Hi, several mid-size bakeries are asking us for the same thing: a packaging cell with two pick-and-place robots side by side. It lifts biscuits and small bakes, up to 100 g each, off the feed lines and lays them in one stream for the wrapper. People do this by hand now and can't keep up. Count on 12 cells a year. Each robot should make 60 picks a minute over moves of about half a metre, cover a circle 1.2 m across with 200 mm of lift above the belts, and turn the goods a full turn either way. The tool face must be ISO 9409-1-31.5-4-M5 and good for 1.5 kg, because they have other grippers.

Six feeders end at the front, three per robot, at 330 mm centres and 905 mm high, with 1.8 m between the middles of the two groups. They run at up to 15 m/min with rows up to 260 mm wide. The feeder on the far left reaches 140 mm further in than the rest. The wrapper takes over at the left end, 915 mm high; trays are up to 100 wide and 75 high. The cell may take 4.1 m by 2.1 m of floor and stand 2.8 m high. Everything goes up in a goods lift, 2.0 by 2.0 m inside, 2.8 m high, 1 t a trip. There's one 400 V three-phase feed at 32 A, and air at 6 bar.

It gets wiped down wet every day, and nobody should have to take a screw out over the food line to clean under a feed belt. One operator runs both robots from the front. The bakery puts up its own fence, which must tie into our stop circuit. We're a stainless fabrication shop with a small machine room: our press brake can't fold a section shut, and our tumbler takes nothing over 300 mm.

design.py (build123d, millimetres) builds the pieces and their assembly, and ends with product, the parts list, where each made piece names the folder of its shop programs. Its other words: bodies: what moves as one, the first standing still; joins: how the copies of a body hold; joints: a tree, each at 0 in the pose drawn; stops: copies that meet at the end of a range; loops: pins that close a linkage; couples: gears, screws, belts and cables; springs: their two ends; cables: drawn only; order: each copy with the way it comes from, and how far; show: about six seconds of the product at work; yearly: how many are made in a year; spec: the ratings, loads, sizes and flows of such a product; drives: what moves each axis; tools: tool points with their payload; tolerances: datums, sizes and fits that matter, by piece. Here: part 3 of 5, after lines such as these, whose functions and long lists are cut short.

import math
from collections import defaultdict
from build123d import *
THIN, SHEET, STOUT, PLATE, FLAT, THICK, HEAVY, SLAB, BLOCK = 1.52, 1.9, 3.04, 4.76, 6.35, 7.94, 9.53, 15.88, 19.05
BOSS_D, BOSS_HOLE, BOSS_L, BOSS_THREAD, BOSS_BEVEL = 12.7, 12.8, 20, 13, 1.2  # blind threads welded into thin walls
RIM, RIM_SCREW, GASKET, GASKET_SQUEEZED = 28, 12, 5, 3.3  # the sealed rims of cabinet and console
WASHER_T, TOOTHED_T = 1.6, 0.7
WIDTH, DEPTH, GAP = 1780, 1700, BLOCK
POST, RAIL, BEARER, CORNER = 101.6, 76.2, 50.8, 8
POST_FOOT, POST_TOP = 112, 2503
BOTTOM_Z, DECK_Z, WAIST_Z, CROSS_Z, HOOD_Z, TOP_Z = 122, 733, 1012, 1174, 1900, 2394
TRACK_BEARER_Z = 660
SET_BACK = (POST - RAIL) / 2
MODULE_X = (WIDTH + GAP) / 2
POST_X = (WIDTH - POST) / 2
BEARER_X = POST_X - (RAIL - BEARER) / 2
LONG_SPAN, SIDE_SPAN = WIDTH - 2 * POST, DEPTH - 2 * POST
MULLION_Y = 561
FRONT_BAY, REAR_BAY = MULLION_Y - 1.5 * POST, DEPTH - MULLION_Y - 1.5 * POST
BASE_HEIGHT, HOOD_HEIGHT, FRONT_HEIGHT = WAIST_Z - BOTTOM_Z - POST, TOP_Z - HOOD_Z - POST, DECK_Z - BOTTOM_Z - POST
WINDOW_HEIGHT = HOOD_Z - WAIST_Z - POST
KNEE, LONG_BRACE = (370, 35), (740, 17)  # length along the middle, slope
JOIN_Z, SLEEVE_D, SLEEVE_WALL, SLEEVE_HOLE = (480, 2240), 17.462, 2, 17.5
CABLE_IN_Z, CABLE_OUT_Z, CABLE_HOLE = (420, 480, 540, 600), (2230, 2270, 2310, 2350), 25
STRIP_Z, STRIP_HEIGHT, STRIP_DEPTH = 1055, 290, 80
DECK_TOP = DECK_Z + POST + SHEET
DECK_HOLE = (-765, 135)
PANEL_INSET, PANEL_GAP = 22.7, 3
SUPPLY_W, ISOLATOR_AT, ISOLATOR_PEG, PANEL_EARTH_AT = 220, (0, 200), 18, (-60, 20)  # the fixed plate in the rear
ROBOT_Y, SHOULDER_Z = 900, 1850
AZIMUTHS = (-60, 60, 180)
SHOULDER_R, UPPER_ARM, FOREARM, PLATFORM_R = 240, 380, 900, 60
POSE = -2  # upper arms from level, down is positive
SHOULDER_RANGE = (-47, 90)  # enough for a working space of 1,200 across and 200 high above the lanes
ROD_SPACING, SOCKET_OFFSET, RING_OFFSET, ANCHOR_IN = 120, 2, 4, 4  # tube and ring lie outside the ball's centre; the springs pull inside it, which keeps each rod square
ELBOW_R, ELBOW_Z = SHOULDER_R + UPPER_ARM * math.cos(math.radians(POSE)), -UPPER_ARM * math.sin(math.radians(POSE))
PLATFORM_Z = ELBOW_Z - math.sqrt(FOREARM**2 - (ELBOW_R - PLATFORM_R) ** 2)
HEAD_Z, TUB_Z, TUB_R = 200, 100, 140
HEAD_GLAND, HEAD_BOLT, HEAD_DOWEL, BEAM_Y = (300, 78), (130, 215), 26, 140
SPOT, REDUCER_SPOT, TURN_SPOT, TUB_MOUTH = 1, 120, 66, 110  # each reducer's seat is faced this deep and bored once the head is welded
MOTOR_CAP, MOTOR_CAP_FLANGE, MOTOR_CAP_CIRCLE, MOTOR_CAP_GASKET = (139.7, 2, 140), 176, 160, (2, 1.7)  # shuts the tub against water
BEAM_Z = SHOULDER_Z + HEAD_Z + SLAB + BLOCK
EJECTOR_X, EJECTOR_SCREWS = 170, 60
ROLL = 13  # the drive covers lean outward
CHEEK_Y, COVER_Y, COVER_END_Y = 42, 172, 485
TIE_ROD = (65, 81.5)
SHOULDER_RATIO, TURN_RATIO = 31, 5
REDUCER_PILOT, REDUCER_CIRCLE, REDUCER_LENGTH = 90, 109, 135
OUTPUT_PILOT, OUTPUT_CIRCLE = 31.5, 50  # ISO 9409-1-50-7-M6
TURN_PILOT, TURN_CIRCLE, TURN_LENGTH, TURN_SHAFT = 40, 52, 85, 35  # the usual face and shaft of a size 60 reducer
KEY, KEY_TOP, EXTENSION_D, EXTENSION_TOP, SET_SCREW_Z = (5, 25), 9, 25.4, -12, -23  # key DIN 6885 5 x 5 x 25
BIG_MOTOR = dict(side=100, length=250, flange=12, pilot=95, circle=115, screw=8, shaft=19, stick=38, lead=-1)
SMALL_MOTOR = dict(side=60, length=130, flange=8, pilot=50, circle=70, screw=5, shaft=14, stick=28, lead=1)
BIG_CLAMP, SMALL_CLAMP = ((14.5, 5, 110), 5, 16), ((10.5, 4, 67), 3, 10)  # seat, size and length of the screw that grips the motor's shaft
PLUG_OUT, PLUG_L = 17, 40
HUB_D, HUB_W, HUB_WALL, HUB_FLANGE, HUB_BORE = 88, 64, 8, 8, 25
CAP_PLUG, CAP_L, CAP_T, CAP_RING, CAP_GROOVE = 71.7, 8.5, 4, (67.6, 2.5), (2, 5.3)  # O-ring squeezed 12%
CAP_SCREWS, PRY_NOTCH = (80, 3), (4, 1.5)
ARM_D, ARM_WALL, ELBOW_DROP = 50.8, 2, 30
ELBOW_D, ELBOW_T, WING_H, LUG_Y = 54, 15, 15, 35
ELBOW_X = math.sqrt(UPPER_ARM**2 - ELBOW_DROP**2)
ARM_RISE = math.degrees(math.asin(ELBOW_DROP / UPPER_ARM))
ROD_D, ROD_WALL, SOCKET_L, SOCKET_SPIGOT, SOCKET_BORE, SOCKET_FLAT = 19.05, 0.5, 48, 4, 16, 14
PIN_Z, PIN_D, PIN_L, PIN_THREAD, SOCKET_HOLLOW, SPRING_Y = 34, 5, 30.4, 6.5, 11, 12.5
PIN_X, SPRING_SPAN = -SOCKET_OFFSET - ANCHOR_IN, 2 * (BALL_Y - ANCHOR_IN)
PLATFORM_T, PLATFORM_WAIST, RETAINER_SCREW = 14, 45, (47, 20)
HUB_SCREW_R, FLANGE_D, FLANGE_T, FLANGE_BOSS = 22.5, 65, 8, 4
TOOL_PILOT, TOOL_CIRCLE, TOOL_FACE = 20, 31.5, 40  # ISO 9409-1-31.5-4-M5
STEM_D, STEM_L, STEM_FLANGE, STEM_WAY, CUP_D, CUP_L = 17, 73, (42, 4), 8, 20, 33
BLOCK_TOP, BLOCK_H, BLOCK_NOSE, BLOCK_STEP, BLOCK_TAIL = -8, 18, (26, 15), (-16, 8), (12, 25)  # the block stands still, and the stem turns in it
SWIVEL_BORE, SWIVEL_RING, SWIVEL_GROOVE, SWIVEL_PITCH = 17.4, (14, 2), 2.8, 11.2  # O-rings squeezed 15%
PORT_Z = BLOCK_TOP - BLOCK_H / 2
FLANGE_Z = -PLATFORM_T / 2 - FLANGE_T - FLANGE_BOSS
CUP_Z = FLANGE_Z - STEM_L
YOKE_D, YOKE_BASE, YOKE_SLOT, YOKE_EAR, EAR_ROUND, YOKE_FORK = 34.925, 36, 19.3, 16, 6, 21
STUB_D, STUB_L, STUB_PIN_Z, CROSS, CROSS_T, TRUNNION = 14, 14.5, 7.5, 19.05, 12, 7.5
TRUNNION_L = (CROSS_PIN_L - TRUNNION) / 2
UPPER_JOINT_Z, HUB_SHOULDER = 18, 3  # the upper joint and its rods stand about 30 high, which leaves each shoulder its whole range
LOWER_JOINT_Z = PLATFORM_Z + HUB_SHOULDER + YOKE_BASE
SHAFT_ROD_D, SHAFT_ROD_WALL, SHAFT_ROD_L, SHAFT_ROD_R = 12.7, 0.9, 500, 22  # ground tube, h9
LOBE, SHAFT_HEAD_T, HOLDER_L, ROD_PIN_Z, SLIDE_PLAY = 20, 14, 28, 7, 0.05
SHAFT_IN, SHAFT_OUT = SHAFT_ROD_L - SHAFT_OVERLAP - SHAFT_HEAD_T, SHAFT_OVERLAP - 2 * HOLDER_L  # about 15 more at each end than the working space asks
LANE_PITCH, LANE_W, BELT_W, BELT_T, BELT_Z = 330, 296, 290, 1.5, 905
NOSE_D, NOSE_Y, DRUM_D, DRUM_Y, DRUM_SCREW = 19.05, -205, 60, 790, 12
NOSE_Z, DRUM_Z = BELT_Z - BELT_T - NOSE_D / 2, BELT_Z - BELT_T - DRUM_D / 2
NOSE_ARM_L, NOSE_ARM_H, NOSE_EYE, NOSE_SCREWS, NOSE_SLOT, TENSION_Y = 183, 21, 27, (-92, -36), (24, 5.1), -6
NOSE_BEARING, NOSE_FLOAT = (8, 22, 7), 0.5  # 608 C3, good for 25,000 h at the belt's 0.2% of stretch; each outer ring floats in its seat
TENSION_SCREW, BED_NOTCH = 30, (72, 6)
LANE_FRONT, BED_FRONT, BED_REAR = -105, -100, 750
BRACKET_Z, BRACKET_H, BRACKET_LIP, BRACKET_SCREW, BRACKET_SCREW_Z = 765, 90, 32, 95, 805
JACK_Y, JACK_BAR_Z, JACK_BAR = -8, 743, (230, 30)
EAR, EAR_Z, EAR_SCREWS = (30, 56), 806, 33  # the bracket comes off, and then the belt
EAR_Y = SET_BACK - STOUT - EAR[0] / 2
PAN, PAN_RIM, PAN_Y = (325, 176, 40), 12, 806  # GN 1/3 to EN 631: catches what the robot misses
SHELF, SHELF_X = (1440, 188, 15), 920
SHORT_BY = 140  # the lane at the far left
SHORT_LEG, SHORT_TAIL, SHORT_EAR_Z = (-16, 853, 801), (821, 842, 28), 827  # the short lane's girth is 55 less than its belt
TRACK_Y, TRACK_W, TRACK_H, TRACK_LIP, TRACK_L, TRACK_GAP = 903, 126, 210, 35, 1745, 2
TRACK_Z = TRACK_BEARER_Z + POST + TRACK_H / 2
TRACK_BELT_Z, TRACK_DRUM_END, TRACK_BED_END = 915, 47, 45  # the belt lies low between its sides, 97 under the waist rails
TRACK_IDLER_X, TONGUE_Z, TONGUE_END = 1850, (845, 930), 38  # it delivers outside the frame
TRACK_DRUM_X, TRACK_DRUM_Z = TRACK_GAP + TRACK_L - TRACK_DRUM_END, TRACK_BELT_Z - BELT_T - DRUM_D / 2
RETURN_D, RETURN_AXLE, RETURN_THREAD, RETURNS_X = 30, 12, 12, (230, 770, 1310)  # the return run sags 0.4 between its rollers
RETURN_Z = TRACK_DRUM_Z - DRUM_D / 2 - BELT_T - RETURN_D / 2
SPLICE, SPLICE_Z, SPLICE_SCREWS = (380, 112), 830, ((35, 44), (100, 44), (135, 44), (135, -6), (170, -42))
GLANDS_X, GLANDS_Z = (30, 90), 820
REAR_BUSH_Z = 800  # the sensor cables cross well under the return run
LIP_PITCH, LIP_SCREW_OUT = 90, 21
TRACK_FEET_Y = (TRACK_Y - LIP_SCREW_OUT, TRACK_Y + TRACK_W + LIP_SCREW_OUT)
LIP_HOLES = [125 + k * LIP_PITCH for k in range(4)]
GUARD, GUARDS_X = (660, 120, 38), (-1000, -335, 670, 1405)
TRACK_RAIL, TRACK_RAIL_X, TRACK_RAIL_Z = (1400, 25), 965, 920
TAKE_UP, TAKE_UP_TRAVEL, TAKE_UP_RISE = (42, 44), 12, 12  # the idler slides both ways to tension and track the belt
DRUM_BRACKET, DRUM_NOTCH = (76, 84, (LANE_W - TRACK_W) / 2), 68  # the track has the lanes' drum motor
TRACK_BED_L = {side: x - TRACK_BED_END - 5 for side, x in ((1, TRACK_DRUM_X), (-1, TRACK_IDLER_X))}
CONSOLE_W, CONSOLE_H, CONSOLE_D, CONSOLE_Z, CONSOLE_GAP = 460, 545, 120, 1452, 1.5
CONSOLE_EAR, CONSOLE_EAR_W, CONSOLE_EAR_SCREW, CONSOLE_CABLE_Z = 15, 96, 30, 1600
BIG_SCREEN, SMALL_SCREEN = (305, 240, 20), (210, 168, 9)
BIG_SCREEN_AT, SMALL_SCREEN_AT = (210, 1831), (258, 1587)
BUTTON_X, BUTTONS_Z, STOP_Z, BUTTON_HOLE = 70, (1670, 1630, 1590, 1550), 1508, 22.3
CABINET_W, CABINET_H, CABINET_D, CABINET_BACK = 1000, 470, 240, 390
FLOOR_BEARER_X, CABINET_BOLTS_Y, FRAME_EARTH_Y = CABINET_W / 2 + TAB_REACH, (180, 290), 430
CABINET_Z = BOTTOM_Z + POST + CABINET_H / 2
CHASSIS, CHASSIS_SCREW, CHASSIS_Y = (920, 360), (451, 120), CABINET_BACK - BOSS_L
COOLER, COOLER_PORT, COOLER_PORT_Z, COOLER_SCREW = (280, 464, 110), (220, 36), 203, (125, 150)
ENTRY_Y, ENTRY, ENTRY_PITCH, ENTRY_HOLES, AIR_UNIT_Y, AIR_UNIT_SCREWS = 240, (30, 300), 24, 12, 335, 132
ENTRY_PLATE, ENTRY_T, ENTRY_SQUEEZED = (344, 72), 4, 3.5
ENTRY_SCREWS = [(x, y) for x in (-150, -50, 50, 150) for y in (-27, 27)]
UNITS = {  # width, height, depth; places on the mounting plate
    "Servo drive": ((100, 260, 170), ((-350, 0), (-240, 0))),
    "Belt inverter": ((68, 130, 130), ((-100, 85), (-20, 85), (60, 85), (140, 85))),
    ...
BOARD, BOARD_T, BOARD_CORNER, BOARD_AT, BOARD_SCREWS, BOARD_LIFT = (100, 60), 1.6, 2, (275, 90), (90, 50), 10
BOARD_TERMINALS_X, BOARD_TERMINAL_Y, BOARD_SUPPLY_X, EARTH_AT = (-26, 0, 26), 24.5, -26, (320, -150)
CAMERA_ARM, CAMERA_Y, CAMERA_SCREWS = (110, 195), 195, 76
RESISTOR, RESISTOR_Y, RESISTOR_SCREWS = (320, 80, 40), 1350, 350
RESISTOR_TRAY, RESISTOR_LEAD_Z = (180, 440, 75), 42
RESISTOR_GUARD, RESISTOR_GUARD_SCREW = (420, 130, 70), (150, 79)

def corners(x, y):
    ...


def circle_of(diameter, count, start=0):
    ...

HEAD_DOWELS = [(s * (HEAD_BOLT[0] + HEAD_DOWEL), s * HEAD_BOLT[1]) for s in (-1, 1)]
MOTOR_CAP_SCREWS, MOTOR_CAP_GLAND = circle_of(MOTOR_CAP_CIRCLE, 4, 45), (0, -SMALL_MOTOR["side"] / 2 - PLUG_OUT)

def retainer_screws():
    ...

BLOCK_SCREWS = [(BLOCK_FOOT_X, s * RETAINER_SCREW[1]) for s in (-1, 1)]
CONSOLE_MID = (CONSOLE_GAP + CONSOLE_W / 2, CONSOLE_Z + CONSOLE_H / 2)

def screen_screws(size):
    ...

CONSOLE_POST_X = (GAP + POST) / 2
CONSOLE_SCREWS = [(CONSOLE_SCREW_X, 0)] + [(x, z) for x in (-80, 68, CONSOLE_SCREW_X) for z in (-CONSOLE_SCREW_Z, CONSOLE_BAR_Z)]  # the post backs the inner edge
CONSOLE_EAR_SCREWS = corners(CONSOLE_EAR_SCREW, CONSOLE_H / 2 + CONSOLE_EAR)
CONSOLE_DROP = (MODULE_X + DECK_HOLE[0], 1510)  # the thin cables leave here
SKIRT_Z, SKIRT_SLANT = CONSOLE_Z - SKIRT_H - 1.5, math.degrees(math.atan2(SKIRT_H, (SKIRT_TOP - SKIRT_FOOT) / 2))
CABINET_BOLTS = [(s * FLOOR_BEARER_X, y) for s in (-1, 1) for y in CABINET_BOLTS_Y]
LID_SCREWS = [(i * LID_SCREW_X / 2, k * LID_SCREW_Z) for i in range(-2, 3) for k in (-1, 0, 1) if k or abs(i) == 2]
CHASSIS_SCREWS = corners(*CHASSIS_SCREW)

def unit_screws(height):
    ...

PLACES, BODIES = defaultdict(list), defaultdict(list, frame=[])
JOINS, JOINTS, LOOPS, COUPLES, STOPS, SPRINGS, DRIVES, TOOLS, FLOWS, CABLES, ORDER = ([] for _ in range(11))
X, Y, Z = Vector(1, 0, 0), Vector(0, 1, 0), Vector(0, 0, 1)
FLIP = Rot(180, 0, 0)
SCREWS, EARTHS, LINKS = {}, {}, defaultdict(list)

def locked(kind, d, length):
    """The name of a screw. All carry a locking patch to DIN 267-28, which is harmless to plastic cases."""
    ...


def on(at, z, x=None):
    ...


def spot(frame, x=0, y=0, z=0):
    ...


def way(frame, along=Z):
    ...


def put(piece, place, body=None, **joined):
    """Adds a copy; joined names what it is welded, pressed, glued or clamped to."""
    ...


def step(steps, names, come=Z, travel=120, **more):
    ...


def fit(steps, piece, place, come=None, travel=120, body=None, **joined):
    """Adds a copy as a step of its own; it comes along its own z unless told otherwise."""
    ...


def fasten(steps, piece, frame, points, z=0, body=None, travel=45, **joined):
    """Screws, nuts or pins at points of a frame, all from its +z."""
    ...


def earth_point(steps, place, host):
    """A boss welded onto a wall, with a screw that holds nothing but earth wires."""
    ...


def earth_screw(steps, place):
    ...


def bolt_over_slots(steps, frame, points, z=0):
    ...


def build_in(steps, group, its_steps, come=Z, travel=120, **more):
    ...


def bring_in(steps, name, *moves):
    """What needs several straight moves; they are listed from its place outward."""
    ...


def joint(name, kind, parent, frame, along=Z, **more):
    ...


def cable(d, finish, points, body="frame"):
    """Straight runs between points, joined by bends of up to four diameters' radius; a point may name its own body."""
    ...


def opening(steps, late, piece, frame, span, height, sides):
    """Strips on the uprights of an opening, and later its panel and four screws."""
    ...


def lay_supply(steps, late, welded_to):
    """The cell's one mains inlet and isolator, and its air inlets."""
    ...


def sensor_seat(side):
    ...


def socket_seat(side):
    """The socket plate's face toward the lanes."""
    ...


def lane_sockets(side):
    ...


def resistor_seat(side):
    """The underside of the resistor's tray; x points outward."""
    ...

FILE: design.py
def lay_frame(side, panels):
    """side: 1 for the right module, -1 for the left."""
    steps, m, label = [], Pos(side * MODULE_X, 0, 0), "right" if side > 0 else "left"
    front, rear, along_y = POST / 2, DEPTH - POST / 2, Rot(0, 0, 90)
    posts, rails, mullions, bearers = {}, {}, {}, {}

    def rail(piece, x, y, z, turn, come, ends):
        return fit(steps, piece, m * Pos(x, y, z + POST / 2) * turn, come, weld=ends)

    for s in (-1, 1):
        for y, outer, inner in ((front, "Post", "Console post"), (rear, "Cable post", "Joining post")):
            place = m * Pos(s * POST_X, y, 0)
            post = posts[s, y] = fit(steps, outer if s == side else inner, place)
            fit(steps, "Post cap", place * Pos(0, 0, POST_TOP), weld=[post])
            for z in JOIN_Z if s != side else ():
                fit(steps, "Post sleeve", place * on((-POST / 2, 0, z), X), weld=[post])
            if (s, y) == (-side, front):
                fasten(steps, "Weld boss", place * on((0, -POST / 2, CONSOLE_MID[1]), -Y, X), CONSOLE_EAR_SCREWS, weld=[post])
            sole = []
            plate = fit(sole, "Foot plate", place * Pos(0, 0, POST_FOOT - HEAVY), weld=[post])
            fit(sole, "Foot weld nut", place * Pos(0, 0, POST_FOOT), weld=[plate])
            build_in(steps, "sole of " + post, sole, -Z)
        pair = [posts[s, front], posts[s, rear]]
        sill = rail("Side rail", s * POST_X, DEPTH / 2, BOTTOM_Z, along_y, X * s, pair)
        mullions[s] = fit(steps, "Side mullion", m * on((s * POST_X, MULLION_Y, WAIST_Z - BASE_HEIGHT / 2), Y, Z), X * s, weld=[sill])
        rail("Deck bearer", s * BEARER_X, POST + FRONT_BAY / 2, DECK_Z, along_y, X * s, [pair[0], mullions[s]])
        bearer = rail("Track bearer", s * BEARER_X, DEPTH - POST - REAR_BAY / 2, TRACK_BEARER_Z, along_y, X * s, [pair[1], mullions[s]])
        fasten(steps, "Weld boss", m, [(s * BEARER_X, y) for y in TRACK_FEET_Y], TRACK_BEARER_Z + POST, weld=[bearer])

    def long_rails(y, come, *levels):
        for z in levels:
            rails[y, z] = rail("Deck rail" if z == DECK_Z else "Long rail", 0, y, z, Rot(), come, [posts[-1, y], posts[1, y]])

    long_rails(front, -Y, BOTTOM_Z, DECK_Z)
    bracket_screws = [(lane * LANE_PITCH + s * BRACKET_SCREW, 0) for lane in (-1, 0, 1) for s in (-1, 1)]
    fasten(steps, "Weld boss", m * on((0, SET_BACK, BRACKET_SCREW_Z), -Y, X), bracket_screws, weld=[rails[front, DECK_Z]])
    deck_beam = rail("Cross beam", 0, MULLION_Y, DECK_Z, Rot(), Z, mullions.values())
    fit(steps, "Socket plate", socket_seat(side) * (Pos(0, 0, -PLATE) if side > 0 else FLIP), Y, weld=[deck_beam])
    deck = fit(steps, "Deck", m * (Pos(0, 0, DECK_TOP - SHEET) if side > 0 else Pos(0, 0, DECK_TOP) * Rot(0, 180, 0)), Z, 1700, weld=[rails[front, DECK_Z], deck_beam])
    long_rails(front, -Y, CROSS_Z, HOOD_Z, TOP_Z)
    long_rails(rear, Y, BOTTOM_Z, WAIST_Z, HOOD_Z, TOP_Z)
    for s in (-1, 1):
        pair = [posts[s, front], posts[s, rear]]
        waist = rail("Side rail", s * POST_X, DEPTH / 2, WAIST_Z, along_y, X * s, [*pair, mullions[s]])
        if s < 0:
            fit(steps, "Sensor bracket", sensor_seat(side), X, weld=[waist])
        for z in (HOOD_Z, TOP_Z):
            rails[s, z] = rail("Side rail", s * POST_X, DEPTH / 2, z, along_y, X * s, pair)
        bearers[s] = rail("Beam bearer", s * BEARER_X, DEPTH / 2, BEAM_Z, along_y, X * s, pair)
    fit(steps, "Rear mullion", m * on((0, rear, HOOD_Z - WINDOW_HEIGHT / 2), Y, Z), Y, weld=[rails[rear, WAIST_Z], rails[rear, HOOD_Z]])
    for s in (-1, 1):
        bearer = rail("Floor bearer", s * FLOOR_BEARER_X, DEPTH / 2, BOTTOM_Z, along_y, -Z, [rails[front, BOTTOM_Z], rails[rear, BOTTOM_Z]])
        fasten(steps, "Weld boss", m, [(s * FLOOR_BEARER_X, y) for y in CABINET_BOLTS_Y], BOTTOM_Z + POST, weld=[bearer])
        if s == side:
            EARTHS[side, "frame"] = earth_point(steps, m * Pos(s * FLOOR_BEARER_X, FRAME_EARTH_Y, BOTTOM_Z + POST), bearer)
            resistor_tray = fit(steps, "Resistor tray", resistor_seat(side) * Rot(0, 0, 90), weld=[bearer])
        beam = rail("Cross beam", 0, ROBOT_Y + s * BEAM_Y, BEAM_Z, Rot(), Z, bearers.values())
        for x in (-HEAD_BOLT[0], HEAD_BOLT[0]):
            fit(steps, "Robot pad", m * on((x, ROBOT_Y + s * HEAD_BOLT[1], BEAM_Z - BLOCK), Z, Y * s), -Z, weld=[beam])

    def knee(piece, size, x, y, run, ends):
        c, s = math.cos(math.radians(size[1])), math.sin(math.radians(size[1]))
        middle = Vector(x, y, HOOD_Z) + run * (POST / 2 + size[0] / 2 * c) - Z * (size[0] / 2 * s)
        fit(steps, piece, m * on(middle, (run * c + Z * s).cross(run * s - Z * c), run * c + Z * s), (run - Z).normalized(), weld=ends)

    for s in (-1, 1):
        knee(*(("Long brace", LONG_BRACE) if s == side == 1 else ("Knee brace", KNEE)), s * POST_X, rear, -Y, [posts[s, rear], rails[s, HOOD_Z]])
    if side < 0:
        knee("Knee brace", KNEE, -POST_X, front, X, [posts[-1, front], rails[front, HOOD_Z]])
        fit(steps, "Gap strip", on((-GAP / 2, CORNER + STRIP_DEPTH / 2, STRIP_Z + STRIP_HEIGHT / 2), X, Y), weld=[posts[1, front]])
    for lane in (-1, 0, 1):
        fit(steps, "Jack bar", m * Pos(lane * LANE_PITCH, SET_BACK - JACK_BAR[1] / 2, JACK_BAR_Z), -Y, weld=[rails[front, DECK_Z]])
    fit(steps, "Camera arm", m * Pos(0, CAMERA_Y, HOOD_Z + POST), weld=[rails[front, HOOD_Z]])
    fit(steps, "Skirt lug", on((0, -SLAB / 2, SKIRT_Z), -Y * side, X * side), -Y, weld=[posts[-side, front]])

    base, hood = BOTTOM_Z + POST, TOP_Z - HOOD_HEIGHT / 2
    for y, inward, piece, height in ((front, 1, "Front panel", FRONT_HEIGHT), (rear, -1, "Rear panel", BASE_HEIGHT)):
        face, uprights = DEPTH / 2 - inward * (DEPTH / 2 - PANEL_INSET), [posts[inward, y], posts[-inward, y]]
        if (y, side) == (rear, 1):
            lay_supply(steps, panels, [uprights[0], rails[rear, BOTTOM_Z], rails[rear, WAIST_Z]])
            opening(steps, panels, "Short rear panel", m * on((SUPPLY_W / 2, face, base + height / 2), -Y, X), LONG_SPAN - SUPPLY_W, height, [None, uprights[1]])
        else:
            opening(steps, panels, piece, m * on((0, face, base + height / 2), Y * inward, -X * inward), LONG_SPAN, height, uprights)
        opening(steps, panels, "Hood panel", m * on((0, face, hood), Y * inward, -X * inward), LONG_SPAN, HOOD_HEIGHT, uprights)
    for piece, y, span, z, height, uprights in (
        ("Hood end panel", DEPTH / 2, SIDE_SPAN, hood, HOOD_HEIGHT, [posts[side, rear], posts[side, front]]),
        ("Narrow end panel", POST + FRONT_BAY / 2, FRONT_BAY, base + BASE_HEIGHT / 2, BASE_HEIGHT, [mullions[side], posts[side, front]]),
        ("Wide end panel" if side > 0 else "Discharge panel", DEPTH - POST - REAR_BAY / 2, REAR_BAY, base + BASE_HEIGHT / 2, BASE_HEIGHT, [posts[side, rear], mullions[side]]),
    ):
        opening(steps, panels, piece, m * on((side * (WIDTH / 2 - PANEL_INSET), y, z), -X * side, -Y * side), span, height, uprights[::side])

    if side < 0:
        for y in (front, rear):
            for z in JOIN_Z:
                fit(steps, "Post spacer", on((-GAP / 2, y, z), X, Y), weld=[posts[1, y]])

    # Rubber goes in when all welding is done.
    for z in CABLE_IN_Z + CABLE_OUT_Z:
        fit(steps, "Cable bush", m * on((side * POST_X, DEPTH - POST, z), -Y), travel=20, press=[posts[side, rear]])
    fit(steps, "Cable bush", m * on((-side * POST_X, POST, CABLE_IN_Z[-1]), Y), travel=20, press=[posts[-side, front]])
    fit(steps, "Cable bush", m * Pos(side * DECK_HOLE[0], DECK_HOLE[1], DECK_TOP), travel=20, press=[deck])
    fit(steps, "Cable bush", resistor_seat(side) * on((RESISTOR_TRAY[1] / 2, 0, RESISTOR_LEAD_Z), X), travel=20, press=[resistor_tray])
    for place in lane_sockets(side):
        fit(steps, "Lane socket", place, travel=40)
        fit(steps, "Gland nut", place * Pos(0, 0, -PLATE) * FLIP, travel=40)
    for s in (-1, 1):
        for y in (front, rear):
            place, foot = m * Pos(s * POST_X, y, 0), []
            step(foot, [put("Foot", place), put("Foot pad", place)])
            fit(foot, "Foot nut", place * Pos(0, 0, POST_FOOT - HEAVY - 10))
            build_in(steps, f"foot {len(PLACES['Foot'])}", foot, -Z)
    build_in(ORDER, label + " frame", steps, X * side, 400)


def lay_drive(steps, kind, name, motor, clamp, ratio, seat, output, length, **rating):
    """A reducer and its servo motor, joined on the bench; seat is the reducer's place. Gives the motor's plug."""
    bench, at, rotor = [], seat * Pos(0, 0, length), joint(name + " rotor", "hinge", "frame", seat)
    case, flange, hub = put(kind + " reducer", seat), put(kind + " output", output, name), put(kind + " input", seat, rotor)
    step(bench, [case, flange, hub], way(seat))
    stator, shaft = put(kind + " motor", at), put(kind + " rotor", at, rotor, clamp=[hub])
    step(bench, [stator, shaft], way(seat))
    fasten(bench, locked("Cap", 8, 25) if motor is BIG_MOTOR else locked("Cap", 5, 16), at, circle_of(motor["circle"], 4, 45), motor["flange"], travel=motor["length"] + 30)
    fit(bench, locked("Cap", *clamp[1:]), seat * on(clamp[0], Y), travel=80, body=rotor)
    build_in(steps, name + " drive", bench, way(seat), 400)
    COUPLES.append({"follows": rotor, "drive": name, "ratio": ratio, "between": [hub, flange], "unit": True})
    DRIVES.append({"joint": name, "by": [stator, shaft], **rating})
    return at * Pos(0, -motor["side"] / 2 - PLUG_OUT, 0.75 * motor["length"] + motor["lead"] * PLUG_L)


def lay_robot(side):
    label = "right" if side > 0 else "left"
    robot = Pos(side * MODULE_X, ROBOT_Y, SHOULDER_Z)
    head, arms = [], []
    plate = fit(head, "Head plate", robot * Pos(0, 0, HEAD_Z))
    walls = [fit(head, "Tub wall", robot * Rot(0, 0, a) * Pos(0, 0, TUB_Z + SPOT), -Z, weld=[plate]) for a in (0, 180)]
    JOINS.append([*walls, "weld"])
    fit(head, "Tub floor", robot * Pos(0, 0, TUB_Z + SPOT - HEAVY), -Z, weld=walls)
    shoulders = [robot * Rot(0, 0, a) * Pos(SHOULDER_R, 0, 0) for a in AZIMUTHS]
    for k, shoulder in enumerate(shoulders):
        housing, out = [], way(shoulder, Y)
        cheek = fit(housing, "Drive cheek", shoulder * on((0, CHEEK_Y + BLOCK, 0), -Y, X))
        walls = [fit(housing, piece, shoulder * on((0, COVER_Y - FLAT, 0), -Y, X), out, weld=[cheek]) for piece in ("Housing inner wall", "Housing outer wall")]
        back = fit(housing, "Housing back", shoulder * on((0, COVER_Y, 0), -Y, X), out, weld=walls)
        JOINS.extend([[*walls, "weld"], [cheek, plate, "weld"], [back, plate, "weld"], [walls[1], plate, "weld"]])
        build_in(head, f"{label} housing {k + 1}", housing, -Z)
    # The welded head is indexed on the mill, where its four seats are faced and bored and its holes drilled: the shoulders' from the arms' side, the rotation's through the head plate.
    fasten(head, "Dowel 8x30", robot, HEAD_DOWELS, HEAD_Z + 2, press=[plate])  # m6 in H7, a light drive fit

    platform, rods, leads = f"{label} platform", [], []
    for k, shoulder in enumerate(shoulders):
        name, out = f"{label} shoulder {k + 1}", way(shoulder, Y)
        rolled, swung = shoulder * Rot(0, ROLL, 0), shoulder * Rot(0, POSE - ARM_RISE, 0)
        # The controller keeps the tool inside the working space: the three shoulders never go to the same end of their ranges at once
        joint(name, "hinge", "frame", shoulder, Y, range=[v - POSE for v in SHOULDER_RANGE])
        face = on((0, HUB_W / 2, 0), Y, X)
        plug = lay_drive(head, "Shoulder", name, BIG_MOTOR, BIG_CLAMP, SHOULDER_RATIO, rolled * face, swung * face, REDUCER_LENGTH, rated=105, peak=240, speed=770, brake=True)
        fasten(head, locked("Cap", 5, 25), rolled * on((0, CHEEK_Y, 0), -Y, X), circle_of(REDUCER_CIRCLE, 8, 22.5))
        gland = shoulder * Pos(HEAD_GLAND[0] - SHOULDER_R, HEAD_GLAND[1], HEAD_Z + SLAB)
        fit(head, "Cable gland", gland, travel=40)
        leads.append([spot(plug), spot(plug, z=-180), spot(gland, z=-80)])
        end, cover = rolled * on((0, COVER_END_Y, 0), Y, X), []
        fasten(head, "Tie rod with thread lock", end, corners(*TIE_ROD), 9)
        halves = [fit(cover, "Cover half", end * FLIP * Rot(0, 0, a), way(end * Rot(0, 0, a), X)) for a in (0, 180)]
        JOINS.append([*halves, "weld"])
        build_in(head, f"{label} cover {k + 1}", cover, out, 340)
        fit(head, "Cover end", end * Pos(0, 0, SHEET) * FLIP, out)
        fasten(head, "Dome nut with thread lock", end, corners(*TIE_ROD), SHEET)

        arm, hub_place = [], swung * on((0, 0, 0), Y, X)
        hub = fit(arm, "Arm hub", hub_place, body=name)
        tube = fit(arm, "Arm tube", hub_place, way(swung, X), body=name, weld=[hub])
        elbow = fit(arm, "Elbow yoke", swung * on((ELBOW_X + ELBOW_T / 2, 0, 0), -X, -Y), way(swung, X), body=name, weld=[tube])
        dowel, *screws = circle_of(OUTPUT_CIRCLE, 8)
        # Pressed on the bench, down onto an anvil in the hub's hollow: no force goes through the reducer's bearings
        fit(arm, "Dowel 6x14", hub_place * Pos(*dowel, HUB_W / 2 - HUB_FLANGE), out, 30, name, press=[hub])
        for s in (-1, 1):
            fit(arm, "Ball stud", swung * on((ELBOW_X, s * LUG_Y, -ELBOW_DROP), Y * s, X), travel=30, body=name, glue=[elbow])  # thread lock
        arms.append({"group": f"{label} arm {k + 1}", "steps": arm})
        bring_in(arms, f"@{label} arm {k + 1}", out * -40, Z * -300, Y * -1700)
        fasten(arms, locked("Cap", 6, 16), hub_place * FLIP, screws, HUB_FLANGE - HUB_W / 2, name, 90)
        plug, mouth = [], hub_place * Pos(0, 0, -HUB_W / 2)
        fit(plug, "Cap ring", mouth * Pos(0, 0, sum(CAP_GROOVE) / 2), travel=20, body=name, press=[fit(plug, "Hub cap", mouth, body=name)])
        build_in(arms, f"{label} cap {k + 1}", plug, -out, 30)
        fasten(arms, locked("Button", 4, 12), mouth * FLIP, circle_of(*CAP_SCREWS), CAP_T, name, 30)

        foot, top = Vector(PLATFORM_R - SHOULDER_R, 0, PLATFORM_Z), Vector(ELBOW_R - SHOULDER_R, 0, ELBOW_Z)
        pair, names = shoulder * on(foot, top - foot, Y), {}
        for s, letter in ((-1, "a"), (1, "b")):
            rod, lower = [], pair * Pos(s * ROD_SPACING / 2, 0, 0) * Rot(0, 0, 90 - 90 * s)
            ends = (lower, lower * Pos(0, 0, FOREARM) * FLIP)
            low_ball, high_ball = (place * on((-SOCKET_OFFSET, 0, 0), X, Z) for place in ends)
            # Each socket is a half-shell that only the springs keep on its ball, and it can turn 75 degrees either way on it
            body = names[s] = joint(f"{label} forearm {k + 1}{letter}", "ball", name, high_ball, range={"tilt": [-42, 42], "lean": [-42, 42], "turn": [-75, 75]})
            tube = fit(rod, "Forearm tube", lower * Pos(0, 0, SOCKET_L), body=body)
            sockets = [fit(rod, "Ball socket", place, -way(place), 30, body, weld=[tube]) for place in ends]
            for socket, place, ball in zip(sockets, ends, (low_ball, high_ball)):
                pin = place * on((PIN_X, 0, PIN_Z), Y)
                fit(rod, "Spring anchor", pin, travel=40, body=body, press=[socket])
                for tip in (pin, pin * FLIP):
                    for piece, z in (("Spring roller", SPRING_Y), ("Roller washer", PIN_L / 2), (locked("Hex", 3, 6), PIN_L / 2 + 0.5)):
                        fit(rod, piece, tip * Pos(0, 0, z), travel=15, body=body)
                fit(rod, "Socket liner", ball, -way(ball), 30, body, press=[socket])
            if (k, s) == (0, -1):
                joint(platform, "ball", body, low_ball, range={"tilt": [-42, 42], "lean": [-42, 42], "turn": [-75, 75]})
            else:
                LOOPS.append({"between": [body, platform], "at": spot(low_ball), "type": "ball"})
            rods.append({"group": body, "steps": rod})
            bring_in(rods, "@" + body, out * s * 12, way(shoulder, X) * (170 if k == 1 else 110) - Z * 30)
        for z in (PIN_Z, FOREARM - PIN_Z):
            for y in (-SPRING_Y, SPRING_Y):
                spring = put("Forearm spring", pair * Pos(0, y, z) * Rot(0, 90, 0), names[-1])
                bring_in(rods, spring, way(pair, Y * y * 0.7), way(pair, Z * (FOREARM / 2 - z)), out * 150)
                SPRINGS.append({"copy": spring, "from": [names[-1], spot(pair, -SPRING_SPAN / 2, y, z)], "to": [names[1], spot(pair, SPRING_SPAN / 2, y, z)]})

    turn, seat = f"{label} rotation", robot * Pos(0, 0, TUB_Z)
    shaft = robot * Rot(0, 0, AZIMUTHS[0])
    upper, lower = (shaft * Rot(0, 0, 45) * Pos(0, 0, z) for z in (UPPER_JOINT_Z, LOWER_JOINT_Z))
    joint(turn, "hinge", "frame", upper, range=[-360, 360])
    keyed = seat * Rot(0, 0, AZIMUTHS[0] + 135)
    plug = lay_drive(head, "Rotation", turn, SMALL_MOTOR, SMALL_CLAMP, TURN_RATIO, seat, keyed, TURN_LENGTH, rated=6, peak=9, speed=3000, brake=False)  # the drive limits the peak to what the acetal yokes bear
    fasten(head, locked("Cap", 5, 16), seat * FLIP, circle_of(TURN_CIRCLE, 4, 45), HEAVY - SPOT)
    extension = fit(head, "Shaft extension", keyed, -Z, 40, turn)
    fit(head, "Set screw with thread lock", keyed * on((0, STUB_D / 2 - 0.01 + 6, SET_SCREW_Z), Y), travel=20, body=turn)
    leads.append([spot(plug)])
    cap, sill = [], robot * Pos(0, 0, HEAD_Z + SLAB + MOTOR_CAP_GASKET[1])
    lid = sill * Pos(0, 0, STOUT + MOTOR_CAP[2])
    shell = fit(cap, "Motor cap", sill * Pos(0, 0, STOUT))
    fit(cap, "Motor cap flange", sill, -Z, weld=[shell])
    fit(cap, "Motor cap lid", lid, weld=[shell])
    fit(cap, "Cable gland", lid * Pos(*MOTOR_CAP_GLAND, SHEET), travel=40)
    fit(cap, "Gland nut", lid * Pos(*MOTOR_CAP_GLAND) * FLIP, travel=160)
    fit(head, "Motor cap gasket", robot * Pos(0, 0, HEAD_Z + SLAB))
    build_in(head, label + " motor cap", cap, Z, 160)
    fasten(head, locked("Button", 5, 12), sill, MOTOR_CAP_SCREWS, STOUT, travel=180)
    ejector = robot * Pos(EJECTOR_X, 0, HEAD_Z + SLAB) * Rot(0, 0, 90)
    fit(head, "Vacuum ejector", ejector)
    fasten(head, locked("Button", 5, 10), ejector, circle_of(EJECTOR_SCREWS, 2), 3)
    ORDER.append({"group": label + " head", "steps": head})
    bring_in(ORDER, f"@{label} head", Z * -400, Y * -1700)
    fasten(ORDER, locked("Cap", 16, 35), robot, corners(*HEAD_BOLT), BEAM_Z - SHOULDER_Z, travel=140)
    ORDER.extend(arms)

    swing = [-50, 50]
    cross = joint(f"{label} upper cross", "hinge", turn, upper, Y, range=swing)
    inner = joint(f"{label} upper shaft", "hinge", cross, upper, X, range=swing)
    outer = joint(f"{label} lower shaft", "slide", inner, lower, -Z, range=[-SHAFT_IN, SHAFT_OUT])
    lower_cross = joint(f"{label} lower cross", "hinge", outer, lower, X, range=swing)
    spindle = joint(f"{label} tool", "hinge", platform, lower)
    LOOPS.extend({"between": [lower_cross, spindle], "at": spot(lower, y=s * (YOKE_SLOT + YOKE_D) / 4), "axis": list(way(lower, Y))} for s in (-1, 1))  # two trunnions

    slider, ends = [], (shaft * Pos(0, 0, UPPER_JOINT_Z - YOKE_BASE), shaft * Pos(0, 0, LOWER_JOINT_Z + YOKE_BASE) * Rot(0, 0, 90) * FLIP)
    sets = [(body, end, end * Pos(0, 0, -SHAFT_ROD_L)) for body, end in zip((inner, outer), ends)]
    holders = [fit(slider, "Rod holder", far, -way(far), body=body) for body, _, far in sets]
    tubes = [[fit(slider, "Shaft rod", far * Pos(x, 0, 0), way(far), SHAFT_ROD_L + 20, body) for x in (-SHAFT_ROD_R, SHAFT_ROD_R)] for body, _, far in sets]
    heads = [fit(slider, "Shaft head", end, body=body, travel=40) for body, end, _ in sets]
    for (body, end, far), holder, pair, shaft_head in zip(sets, holders, tubes, heads):
        for x, tube in zip((-SHAFT_ROD_R, SHAFT_ROD_R), pair):
            fit(slider, "Spring pin 3x20", far * on((x, -10, ROD_PIN_Z), Y), travel=30, body=body, press=[holder, tube])
            fit(slider, "Spring pin 3x20", end * on((x, -10, -ROD_PIN_Z), Y), travel=30, body=body, press=[shaft_head, tube])
    STOPS.extend([{"joint": outer, "at": -SHAFT_IN, "between": [holders[1], heads[0]]}, {"joint": outer, "at": SHAFT_OUT, "between": holders}])

    def yoke_pin(steps, place, body, yoke, stub):
        fit(steps, "Spring pin 4x32", place * on((-16, 0, STUB_PIN_Z - YOKE_BASE), X), travel=40, body=body, press=[yoke, stub])

    free_yokes = []
    for centre, (body, *_), shaft_head, middle, end_body in zip((upper, lower * FLIP), sets, heads, (cross, lower_cross), (turn, spindle)):
        yoke_pin(slider, centre, body, fit(slider, "Joint yoke", centre, travel=30, body=body), shaft_head)
        block = fit(slider, "Joint cross", centre, travel=30, body=middle)
        free_yokes.append((centre * Rot(0, 0, 90) * FLIP, end_body, fit(slider, "Joint yoke", centre * Rot(0, 0, 90) * FLIP, way(centre), 30, end_body)))
        pins = [fit(slider, "Cross pin", centre * on((0, 0, 0), X, Y), travel=40, body=middle, press=[block])]
        pins += [fit(slider, "Trunnion", centre * on(along * (TRUNNION + TRUNNION_L) / 2, along), travel=20, body=middle, press=[block]) for along in (Y, -Y)]
        fit(slider, "Spring pin 4x32", centre * on((0, -16, 0), Y), travel=40, body=middle, press=pins)
    build_in(ORDER, label + " shaft", slider, -Z, 40)
    yoke_pin(ORDER, *free_yokes[0], extension)

    hand, level = [], robot * Pos(0, 0, PLATFORM_Z)
    spun = level * Rot(0, 0, AZIMUTHS[0] + 135)
    table = fit(hand, "Platform", level, body=platform)
    race = put("Bearing inner ring", level * Pos(0, 0, -PLATFORM_T / 2), spindle)
    step(hand, [put("Bearing outer ring", level * Pos(0, 0, -PLATFORM_T / 2), platform, press=[table]), race], -Z, 30)
    fit(hand, "Bearing retainer", level * Pos(0, 0, -PLATFORM_T / 2 - STOUT), -Z, body=platform)
    fasten(hand, locked("Button", 4, 12), level * FLIP, retainer_screws()[:4], PLATFORM_T / 2 + STOUT, platform)
    hub = fit(hand, "Platform hub", spun, body=spindle, press=[race])
    flange = fit(hand, "Tool flange", spun * Pos(0, 0, FLANGE_Z), -Z, body=spindle)
    fasten(hand, locked("Cap", 4, 16), spun, circle_of(2 * HUB_SCREW_R, 4, 45), 0, spindle)
    for a in AZIMUTHS:
        for s in (-1, 1):
            fit(hand, "Ball stud", level * Rot(0, 0, a) * on((PLATFORM_R, s * LUG_Y, 0), Y * s, X), travel=14, body=platform, glue=[table])  # thread lock
    tool = spun * Rot(0, 0, -45) * Pos(0, 0, FLANGE_Z)
    stem = fit(hand, "Cup stem", tool, -Z, 30, spindle)
    fasten(hand, locked("Button", 5, 12), tool * FLIP, circle_of(TOOL_CIRCLE, 4, 45), STEM_FLANGE[1], spindle, 90)
    for s in (1, -1):
        fit(hand, "Swivel ring", tool * Pos(0, 0, PORT_Z + s * SWIVEL_PITCH / 2), -Z, 70, spindle, press=[stem])
    swivel = level * Pos(0, 0, FLANGE_Z)
    fit(hand, "Tool block", swivel, -Z, body=platform)  # its two rings centre it before the screws are drawn
    fasten(hand, locked("Cap", 4, 40), swivel * FLIP, BLOCK_SCREWS, BLOCK_STEP[1] - BLOCK_TOP, platform, 60)
    port = swivel * on((BLOCK_NOSE[0], 0, PORT_Z), X)
    step(hand, [put("Air fitting", port, platform), put("Fitting collar", port, platform)], way(port), 30)
    step(hand, [put(piece, spun * Pos(0, 0, CUP_Z), spindle) for piece in ("Cup fitting", "Suction cup")], -Z, 30)
    build_in(ORDER, label + " platform", hand, -Z, 40)
    yoke_pin(ORDER, *free_yokes[1], hub)
    ORDER.extend(rods)
    FLOWS.append({"of": "air", "bar": 0.6, "in": spot(spun, z=CUP_Z - CUP_L + 4), "out": spot(port, z=8), "bore": 4})  # suction: 0.6 bar below the room
    TOOLS.append({"on": flange, "at": spot(level, z=FLANGE_Z), "payload_kg": 1.5})  # the flange's rating; the 20 mm cup is for goods up to 0.1 kg

    shoulder, arm, rod = shoulders[1], f"{label} shoulder 2", f"{label} forearm 2a"
    swung = shoulder * Rot(0, POSE - ARM_RISE, 0)
    pair = shoulder * on(foot, top - foot, Y) * Pos(-ROD_SPACING / 2, 0, 0)
    # The hose is tied along arm and rod, and ends on the block, which doesn't turn; the ties are left out
    cable(6, "#2a6fc0 plastic", [spot(ejector, 0, -20, 20), spot(robot, 330, 0, HEAD_Z + 36), spot(robot, 330, 0, HEAD_Z - 40), spot(shoulder, -20, -60, 80), (arm, spot(swung, 90, -10, 30)), (arm, spot(swung, 330, -10, 30)), (arm, spot(swung, 440, -40, 30)),
                                 (rod, spot(pair, 0, -50, FOREARM - 70)), (rod, spot(pair, 0, -13, FOREARM - 140)), (rod, spot(pair, 0, -13, 150)), (rod, spot(pair, 0, -45, 85)),
                                 (platform, spot(swivel, 150, 45, 5)), (platform, spot(port, z=85)), (platform, spot(port, z=4))])
    return leads, ejector


def lay_drum(steps, piece, name, place, width, come, turn=Rot(), slides=False):
    """place: the drum's middle, with z along its axle; turn sets the axle in it; slides: it hangs in slots, under a plate at each end."""
    joint(name, "hinge", "frame", place)
    place *= turn
    core, shell = put(piece + " axle", place), put(piece + " shell", place, name)
    step(steps, [core, shell], come)
    for end in (place, place * FLIP):
        if slides:
            fit(steps, "Drum slide", end * Pos(0, 0, width / 2), travel=40)
        fasten(steps, locked("Button", 5, 16 if slides else 12), end, circle_of(2 * DRUM_SCREW, 2), width / 2 + FLAT * slides, travel=20)
    return core, shell


def lay_lane(x, colour, label, socket):
    # To clean under the belt in place: ease the arms' screws half a turn, run the tension screws back, push the nose in and tip it up; no screw comes out.
    # To change the belt: pull the lane's plug, take out the bracket's two bolts and lift the lane out at the front; nose and bracket come off on the bench.
    short, kind, ear_z = (SHORT_BY, "Short lane", SHORT_EAR_Z) if colour == "Short white" else (0, "Lane", EAR_Z)
    steps, lane, nose_end, seat = [], Pos(x, 0, 0), Pos(x, short, 0), LANE_W / 2 + PLATE
    bed = fit(steps, kind + " bed", lane * on((0, (BED_FRONT + short + BED_REAR) / 2, BELT_Z - BELT_T - 0.2), -Z, Y))
    sides = [fit(steps, kind + " side", lane * on((edge, 0, 0), X, Y), X * s, weld=[bed]) for s, edge in ((-1, -seat), (1, LANE_W / 2))]
    for s, side in zip((-1, 1), sides):
        fit(steps, "Tension lug", nose_end * on((s * (seat + 5), TENSION_Y, NOSE_Z), Y, X * s), X * s, weld=[side])
    core, shell = lay_drum(steps, "Lane drum", label, lane * on((0, DRUM_Y, DRUM_Z), X, Y), 2 * seat, -Z, Rot(0, 180 * (x > 0), 0))
    axle = nose_end * on((0, NOSE_Y, NOSE_Z), X, Y)
    band = put(colour + " belt", axle)
    steps.append({"put": [band], "in_place": "threaded"})  # it is endless, and slips on slack from the side while nose and bracket are off
    nose, rolling = joint(label + " nose", "hinge", "frame", axle), []
    roller, arms = fit(rolling, "Nose roller", axle, body=nose), [nose_end * on((s * seat, NOSE_Y, NOSE_Z), X * s, Y) for s in (-1, 1)]
    for place in arms:
        race = place * Pos(0, 0, -NOSE_FLOAT)
        step(rolling, [put("Nose bearing outer ring", race), put("Nose bearing inner ring", race, nose, press=[roller])], way(place), 20)
    build_in(steps, label + " nose roller", rolling, X, 340)
    for s, place in zip((-1, 1), arms):
        fit(steps, "Nose arm" if s > 0 else "Left nose arm", place, travel=30)
        fasten(steps, locked("Hex", 5, 16), place, [(y - NOSE_Y, 0) for y in NOSE_SCREWS], THICK)  # an open spanner reaches them between two lanes
        fit(steps, locked("Cap", 5, TENSION_SCREW), nose_end * on((s * (seat + 5), NOSE_Y + NOSE_ARM_L + TENSION_SCREW, NOSE_Z), Y), travel=35)
    foot, jacks = [], [(-BRACKET_SCREW, 0), (BRACKET_SCREW, 0)]
    bracket, ears = fit(foot, "Lane bracket", lane * Pos(0, SET_BACK, BRACKET_Z)), [lane * on((s * LANE_W / 2, EAR_Y, ear_z), X * s, Y * s) for s in (-1, 1)]
    fasten(foot, "Weld nut M6", lane * Pos(0, JACK_Y, BRACKET_Z) * FLIP, jacks, weld=[bracket])
    for place in ears:
        fit(foot, "Bracket ear", place * Pos(0, 0, -FLAT), -Y, weld=[bracket])
    build_in(steps, label + " bracket", foot, -Z)
    for place in ears:
        fasten(steps, locked("Hex", 6, 10), place, circle_of(EAR_SCREWS, 2, 90), PLATE)
    fasten(steps, locked("Hex", 6, 25), lane * Pos(0, JACK_Y, JACK_BAR_Z + FLAT + 25), jacks, travel=22)
    build_in(ORDER, label, steps, Z, 90)
    bolt_over_slots(ORDER, lane * on((0, SET_BACK - STOUT, BRACKET_SCREW_Z), -Y, X), jacks)
    fit(ORDER, "Lane plug", socket, travel=30)
    COUPLES.append({"follows": nose, "drive": label, "between": [roller, shell], "belt": band})
    DRIVES.append({"joint": label, "by": [core, shell], "rated": 5, "peak": 9, "speed": 640, "brake": False})


def sensor_row(side):
    """The first of the three screws that hold a module's junction box and photocell."""
    return Pos(side * (TRACK_GAP + TRACK_L / 2) - TRACK_L / 2 + LIP_HOLES[side < 0], TRACK_Y + TRACK_W + LIP_SCREW_OUT, TRACK_Z + TRACK_H / 2)

def lay_track():
    middle, lip = TRACK_Y + TRACK_W / 2, TRACK_Z + TRACK_H / 2
    shells, shelves, returns = {}, {}, {}
    for side in (-1, 1):
        steps, x = [], side * (TRACK_GAP + TRACK_L / 2)
        kinds = ("Track bed", "Track side", "Rear track side") if side > 0 else ("Long track bed", "Long track side", "Long rear track side")
        bed = fit(steps, kinds[0], on((side * (5 + TRACK_BED_L[side] / 2), middle, TRACK_BELT_Z - BELT_T - 0.2), -Z, X))
        front = fit(steps, kinds[1], on((x, TRACK_Y, TRACK_Z), -Y, X), weld=[bed])
        rear = fit(steps, kinds[2], on((x, TRACK_Y + TRACK_W, TRACK_Z), Y, -X), weld=[bed])
        shelves[side] = fit(steps, "Pan shelf", Pos(side * SHELF_X, TRACK_Y - STOUT - SHELF[1] / 2, lip - TRACK_H + STOUT), -Y, 60, weld=[front])
        fit(steps, "Track rail", on((side * TRACK_RAIL_X, TRACK_Y - STOUT, TRACK_RAIL_Z), -Y, X), weld=[front])
        for guard in (g for g in GUARDS_X if g * side > 0):
            fit(steps, "Track guard", on((guard, TRACK_Y + TRACK_W + 16 + GUARD[1] / 2, lip + GUARD[2]), -Z, X), Z, weld=[rear])
        fasten(steps, "Weld nut M6", on((0, TRACK_Y, SPLICE_Z), Y, X), [(side * x, -z) for x, z in SPLICE_SCREWS], weld=[front])
        fasten(steps, "Small weld boss", sensor_row(side), [(k * LIP_PITCH, 0) for k in range(3)], weld=[rear])
        if side > 0:
            for s, wall in ((-1, front), (1, rear)):
                fit(steps, "Drum bracket", on((TRACK_GAP + TRACK_L - DRUM_BRACKET[0] / 2, middle + s * (LANE_W / 2 + STOUT), TRACK_DRUM_Z), -Y * s, X), Y * s, weld=[wall])
            shells[side] = lay_drum(steps, "Track drum", "track", on((TRACK_DRUM_X, middle, TRACK_DRUM_Z), -Y, X), LANE_W + 2 * STOUT, X, Rot(0, 0, -90))
        else:
            pushed = [on((TAKE_UP[0] / 2 - TRACK_IDLER_X, middle + s * (TRACK_W / 2 + STOUT + 5), TRACK_DRUM_Z + TAKE_UP_RISE), X, Y * s) for s in (-1, 1)]
            for place, wall in zip(pushed, (front, rear)):
                fit(steps, "Tension lug", place * Pos(0, 0, TAKE_UP_TRAVEL), way(place, X), weld=[wall])
            shells[side] = lay_drum(steps, "Track idler", "track idler", on((-TRACK_IDLER_X, middle, TRACK_DRUM_Z), -Y, X), TRACK_W + 2 * STOUT, -X, slides=True)
            for place in pushed:
                fit(steps, locked("Cap", 5, TENSION_SCREW), place * Pos(0, 0, TENSION_SCREW), travel=35)
        for along in RETURNS_X:
            place = on((side * along, middle, RETURN_Z), -Y, X)
            name = joint(f"return roller {len(returns) + 1}", "hinge", "frame", place)
            returns[name] = put("Return roller shell", place, name)
            step(steps, [put("Return roller axle", place), returns[name]], -Z)
            for end in (place, place * FLIP):
                fit(steps, locked("Button", 6, 10), end * Pos(0, 0, TRACK_W / 2 + STOUT), travel=20)
        fit(steps, "Cable bush", on((side * GLANDS_X[1], TRACK_Y + TRACK_W + STOUT, REAR_BUSH_Z), Y), press=[rear])
        build_in(ORDER, "track" if side > 0 else "track idler", steps, X * side, 1800)
        for piece, x in (("Junction box", LIP_PITCH / 2), ("Photocell", 2 * LIP_PITCH)):
            bring_in(ORDER, put(piece, sensor_row(side) * Pos(x, 0, 0)), Z * 200, X * 100, Y * 700)
        fasten(ORDER, locked("Button", 5, 12), sensor_row(side), [(k * LIP_PITCH, 0) for k in range(3)], 3, travel=80)
        feet = [(side * MODULE_X + s * BEARER_X, y) for s in (-1, 1) for y in TRACK_FEET_Y]
        bolt_over_slots(ORDER, Pos(), feet, TRACK_BEARER_Z + POST + STOUT)
    splice = on((0, TRACK_Y - STOUT, SPLICE_Z), -Y, X)
    fit(ORDER, "Splice plate", splice, travel=60)
    fasten(ORDER, locked("Button", 6, 16), splice, [(s * x, y) for x, y in SPLICE_SCREWS for s in (-1, 1)], PLATE)
    fasten(ORDER, "Cable gland", splice, [(s * x, GLANDS_Z - SPLICE_Z) for x in GLANDS_X for s in (-1, 1)], PLATE)
    for side, shelf in shelves.items():
        for lane in (-1, 0, 1):  # each pan slides along its shelf, and lifts out beside the lanes
            fit(ORDER, "Catch pan", Pos(side * MODULE_X + lane * LANE_PITCH, PAN_Y, lip - TRACK_H + STOUT + SHEET), (Z - Y * 0.2).normalized(), 250, rests=[shelf])
    band = put("Track belt", on((-TRACK_IDLER_X, middle, TRACK_DRUM_Z), -Y, X))
    ORDER.append({"put": [band], "in_place": "wound"})  # it is threaded round its rollers and hot-spliced on the bed
    COUPLES.append({"follows": "track idler", "drive": "track", "between": [shells[-1][1], shells[1][1]], "belt": band})
    COUPLES.extend({"follows": name, "drive": "track", "between": [roller, shells[1][1]], "belt": band, "crossed": True} for name, roller in returns.items())  # they run on the belt's outside
    DRIVES.append({"joint": "track", "by": list(shells[1]), "rated": 5, "peak": 9, "speed": 640, "brake": False})


def lay_console(side):
    steps, x = [], side * CONSOLE_MID[0]
    shell = fit(steps, "Right console" if side > 0 else "Left console", on((x, -CONSOLE_D, CONSOLE_MID[1]), Y, Z))
    ends = [fit(steps, "Console end", on((x, -CONSOLE_D, CONSOLE_MID[1] + s * CONSOLE_H / 2), -Z * s, -X * s), Z * s, weld=[shell]) for s in (-1, 1)]

    def layer(behind, t):
        """A flat piece that fills t in front of y = behind; the left console's is turned over."""
        return on((x, behind - t * (side < 0), CONSOLE_MID[1]), -Y * side, X * side)

    band = fit(steps, "Console rim", layer(-PLATE - GASKET_SQUEEZED, STOUT), Y, weld=[shell, *ends])
    rear, screws = on((x, 0, CONSOLE_MID[1]), Y, X), [(side * across, -z) for across, z in CONSOLE_SCREWS]
    fasten(steps, "Weld boss", rear, screws, -PLATE, weld=[band])
    for kind, size, (across, z) in (("Vision", BIG_SCREEN, BIG_SCREEN_AT), ("Operator", SMALL_SCREEN, SMALL_SCREEN_AT)):
        place = on((side * across, -CONSOLE_D, z), -Y, X)
        step(steps, [put(kind + " screen", place), put(kind + " display", place)], -Y)
        fasten(steps, locked("Button", 4, 8), place * FLIP, screen_screws(size), SHEET, travel=130)
    for colour, z in zip(("Black", "Blue", "Red", "Green", None), (*BUTTONS_Z, STOP_Z)):
        place = on((side * BUTTON_X, -CONSOLE_D, z), -Y, X)
        barrel, cap, block = ("Button barrel", colour + " button", "Button contacts") if colour else ("Stop barrel", "Emergency stop button", "Stop contacts")
        step(steps, [put(barrel, place), put(cap, place)], -Y, 40)
        fit(steps, block, place * Pos(0, 0, -SHEET), Y)
    label, closing = "right" if side > 0 else "left", []
    back = fit(closing, "Console back", layer(0, PLATE), Y)
    fit(closing, "Console gasket", layer(-PLATE, GASKET), -Y, glue=[back])
    for across, z in ((CONSOLE_POST_X, CONSOLE_CABLE_Z), CONSOLE_DROP):
        fit(closing, "Cable bush", on((side * across, -PLATE, z), -Y), press=[back])
    build_in(steps, label + " console back", closing, Y)
    fasten(steps, locked("Button", 6, 16), rear, screws)
    build_in(ORDER, label + " console", steps, -Y)
    fasten(ORDER, locked("Button", 6, 16), on((side * CONSOLE_POST_X, -PLATE, CONSOLE_MID[1]), -Y, X), CONSOLE_EAR_SCREWS, travel=140)


def lay_cabinet(side):
    steps, x, label = [], side * MODULE_X, "right" if side > 0 else "left"
    back, lid = (on((x, y, CABINET_Z), -Y, X) for y in (CABINET_BACK, CABINET_BACK - CABINET_D))
    body = fit(steps, "Cabinet body", back)
    ends = {s: fit(steps, "Cabinet end", on((x + s * CABINET_W / 2, CABINET_BACK, CABINET_Z), -X * s, -Z * s), X * s, weld=[body]) for s in (-1, 1)}
    entries, air_seats = ({s: on((x + s * CABINET_W / 2, y, CABINET_Z), X * s, Z) for s in (-1, 1)} for y in (ENTRY_Y, AIR_UNIT_Y))
    air_screws = circle_of(AIR_UNIT_SCREWS, 2)
    for s, end in ends.items():
        fasten(steps, "Small weld boss", entries[s], ENTRY_SCREWS, weld=[end])
        fasten(steps, "Small weld boss", air_seats[s], air_screws, weld=[end])
        for y in CABINET_BOLTS_Y:
            fit(steps, "Cabinet lug", on((x + s * FLOOR_BEARER_X, y, BOTTOM_Z + POST), Z, X * s), X * s, weld=[end])
    fasten(steps, "Weld boss", back, CHASSIS_SCREWS, BOSS_L, weld=[body])
    EARTHS[side, "cabinet"] = earth_point(steps, Pos(x + EARTH_AT[0], CHASSIS_Y - 45, BOTTOM_Z + POST + SHEET), body)
    band = fit(steps, "Cabinet rim", lid * Pos(0, 0, -GASKET_SQUEEZED - STOUT), weld=[body, *ends.values()])
    fasten(steps, "Weld boss", lid, LID_SCREWS, weld=[band])
    for entry in entries.values():
        fit(steps, "Cable entry", entry)
        fit(steps, "Entry frame", entry * Pos(0, 0, ENTRY_SQUEEZED))
        fasten(steps, locked("Button", 5, 16), entry, ENTRY_SCREWS, ENTRY_SQUEEZED + STOUT)
    fit(steps, "Air unit", air_seats[side])
    fasten(steps, locked("Button", 5, 10), air_seats[side], air_screws, 3, travel=90)
    fit(steps, "Cabinet cooler", back * FLIP)
    fasten(steps, locked("Button", 5, 10), back, corners(*COOLER_SCREW), SHEET, travel=260)
    build_in(ORDER, label + " cabinet", steps, -Y, 560)
    fasten(ORDER, locked("Hex", 6, 16), Pos(x, 0, 0), CABINET_BOLTS, BOTTOM_Z + POST + FLAT, travel=25)
    chassis, face = [], on((x, CHASSIS_Y - FLAT, CABINET_Z), -Y, X)
    fit(chassis, "Mounting plate", face * Pos(0, 0, -FLAT))
    for piece, (size, places) in UNITS.items():
        for at in places[: 3 + (side > 0)] if side > 0 or piece != "Fence terminals" else ():
            fit(chassis, piece, face * Pos(*at))
            fasten(chassis, locked("Button", 5, 10), face * Pos(*at), unit_screws(size[1]), 3, travel=size[2])
    board, posts = face * Pos(*BOARD_AT), corners(BOARD_SCREWS[0] / 2, BOARD_SCREWS[1] / 2)
    fasten(chassis, "Board spacer", board, posts)
    fit(chassis, "Brake board", board * Pos(0, 0, BOARD_LIFT))
    fasten(chassis, locked("Cap", 3, 6), board, posts, BOARD_LIFT + BOARD_T)
    EARTHS[side, "plate"] = earth_screw(chassis, face * Pos(*EARTH_AT))
    build_in(ORDER, label + " chassis", chassis, -Y, 400)
    fasten(ORDER, locked("Button", 6, 16), face, CHASSIS_SCREWS, travel=240)
    closing = []
    cover = fit(closing, "Cabinet lid", lid)
    EARTHS[side, "lid"] = earth_point(closing, lid * Pos(*EARTH_AT) * FLIP, cover)
    fit(closing, "Lid gasket", lid * Pos(0, 0, -GASKET), Y, glue=[cover])
    build_in(ORDER, label + " lid", closing, -Y, 200)
    fasten(ORDER, locked("Button", 6, 10), lid, LID_SCREWS, STOUT)
    return face


def lay_resistor(side):
    floor, ears = resistor_seat(side) * Pos(0, 0, PLATE), circle_of(RESISTOR_SCREWS, 2)
    fit(ORDER, "Braking resistor", floor)
    fasten(ORDER, "Toothed washer", floor, ears, 3)  # they earth its case, and lock where it is too hot for nylon
    fasten(ORDER, "Resistor screw", floor, ears, 3 + TOOTHED_T)
    fit(ORDER, "Resistor guard", floor)
    fasten(ORDER, locked("Button", 5, 10), floor, corners(*RESISTOR_GUARD_SCREW), THIN, travel=80)
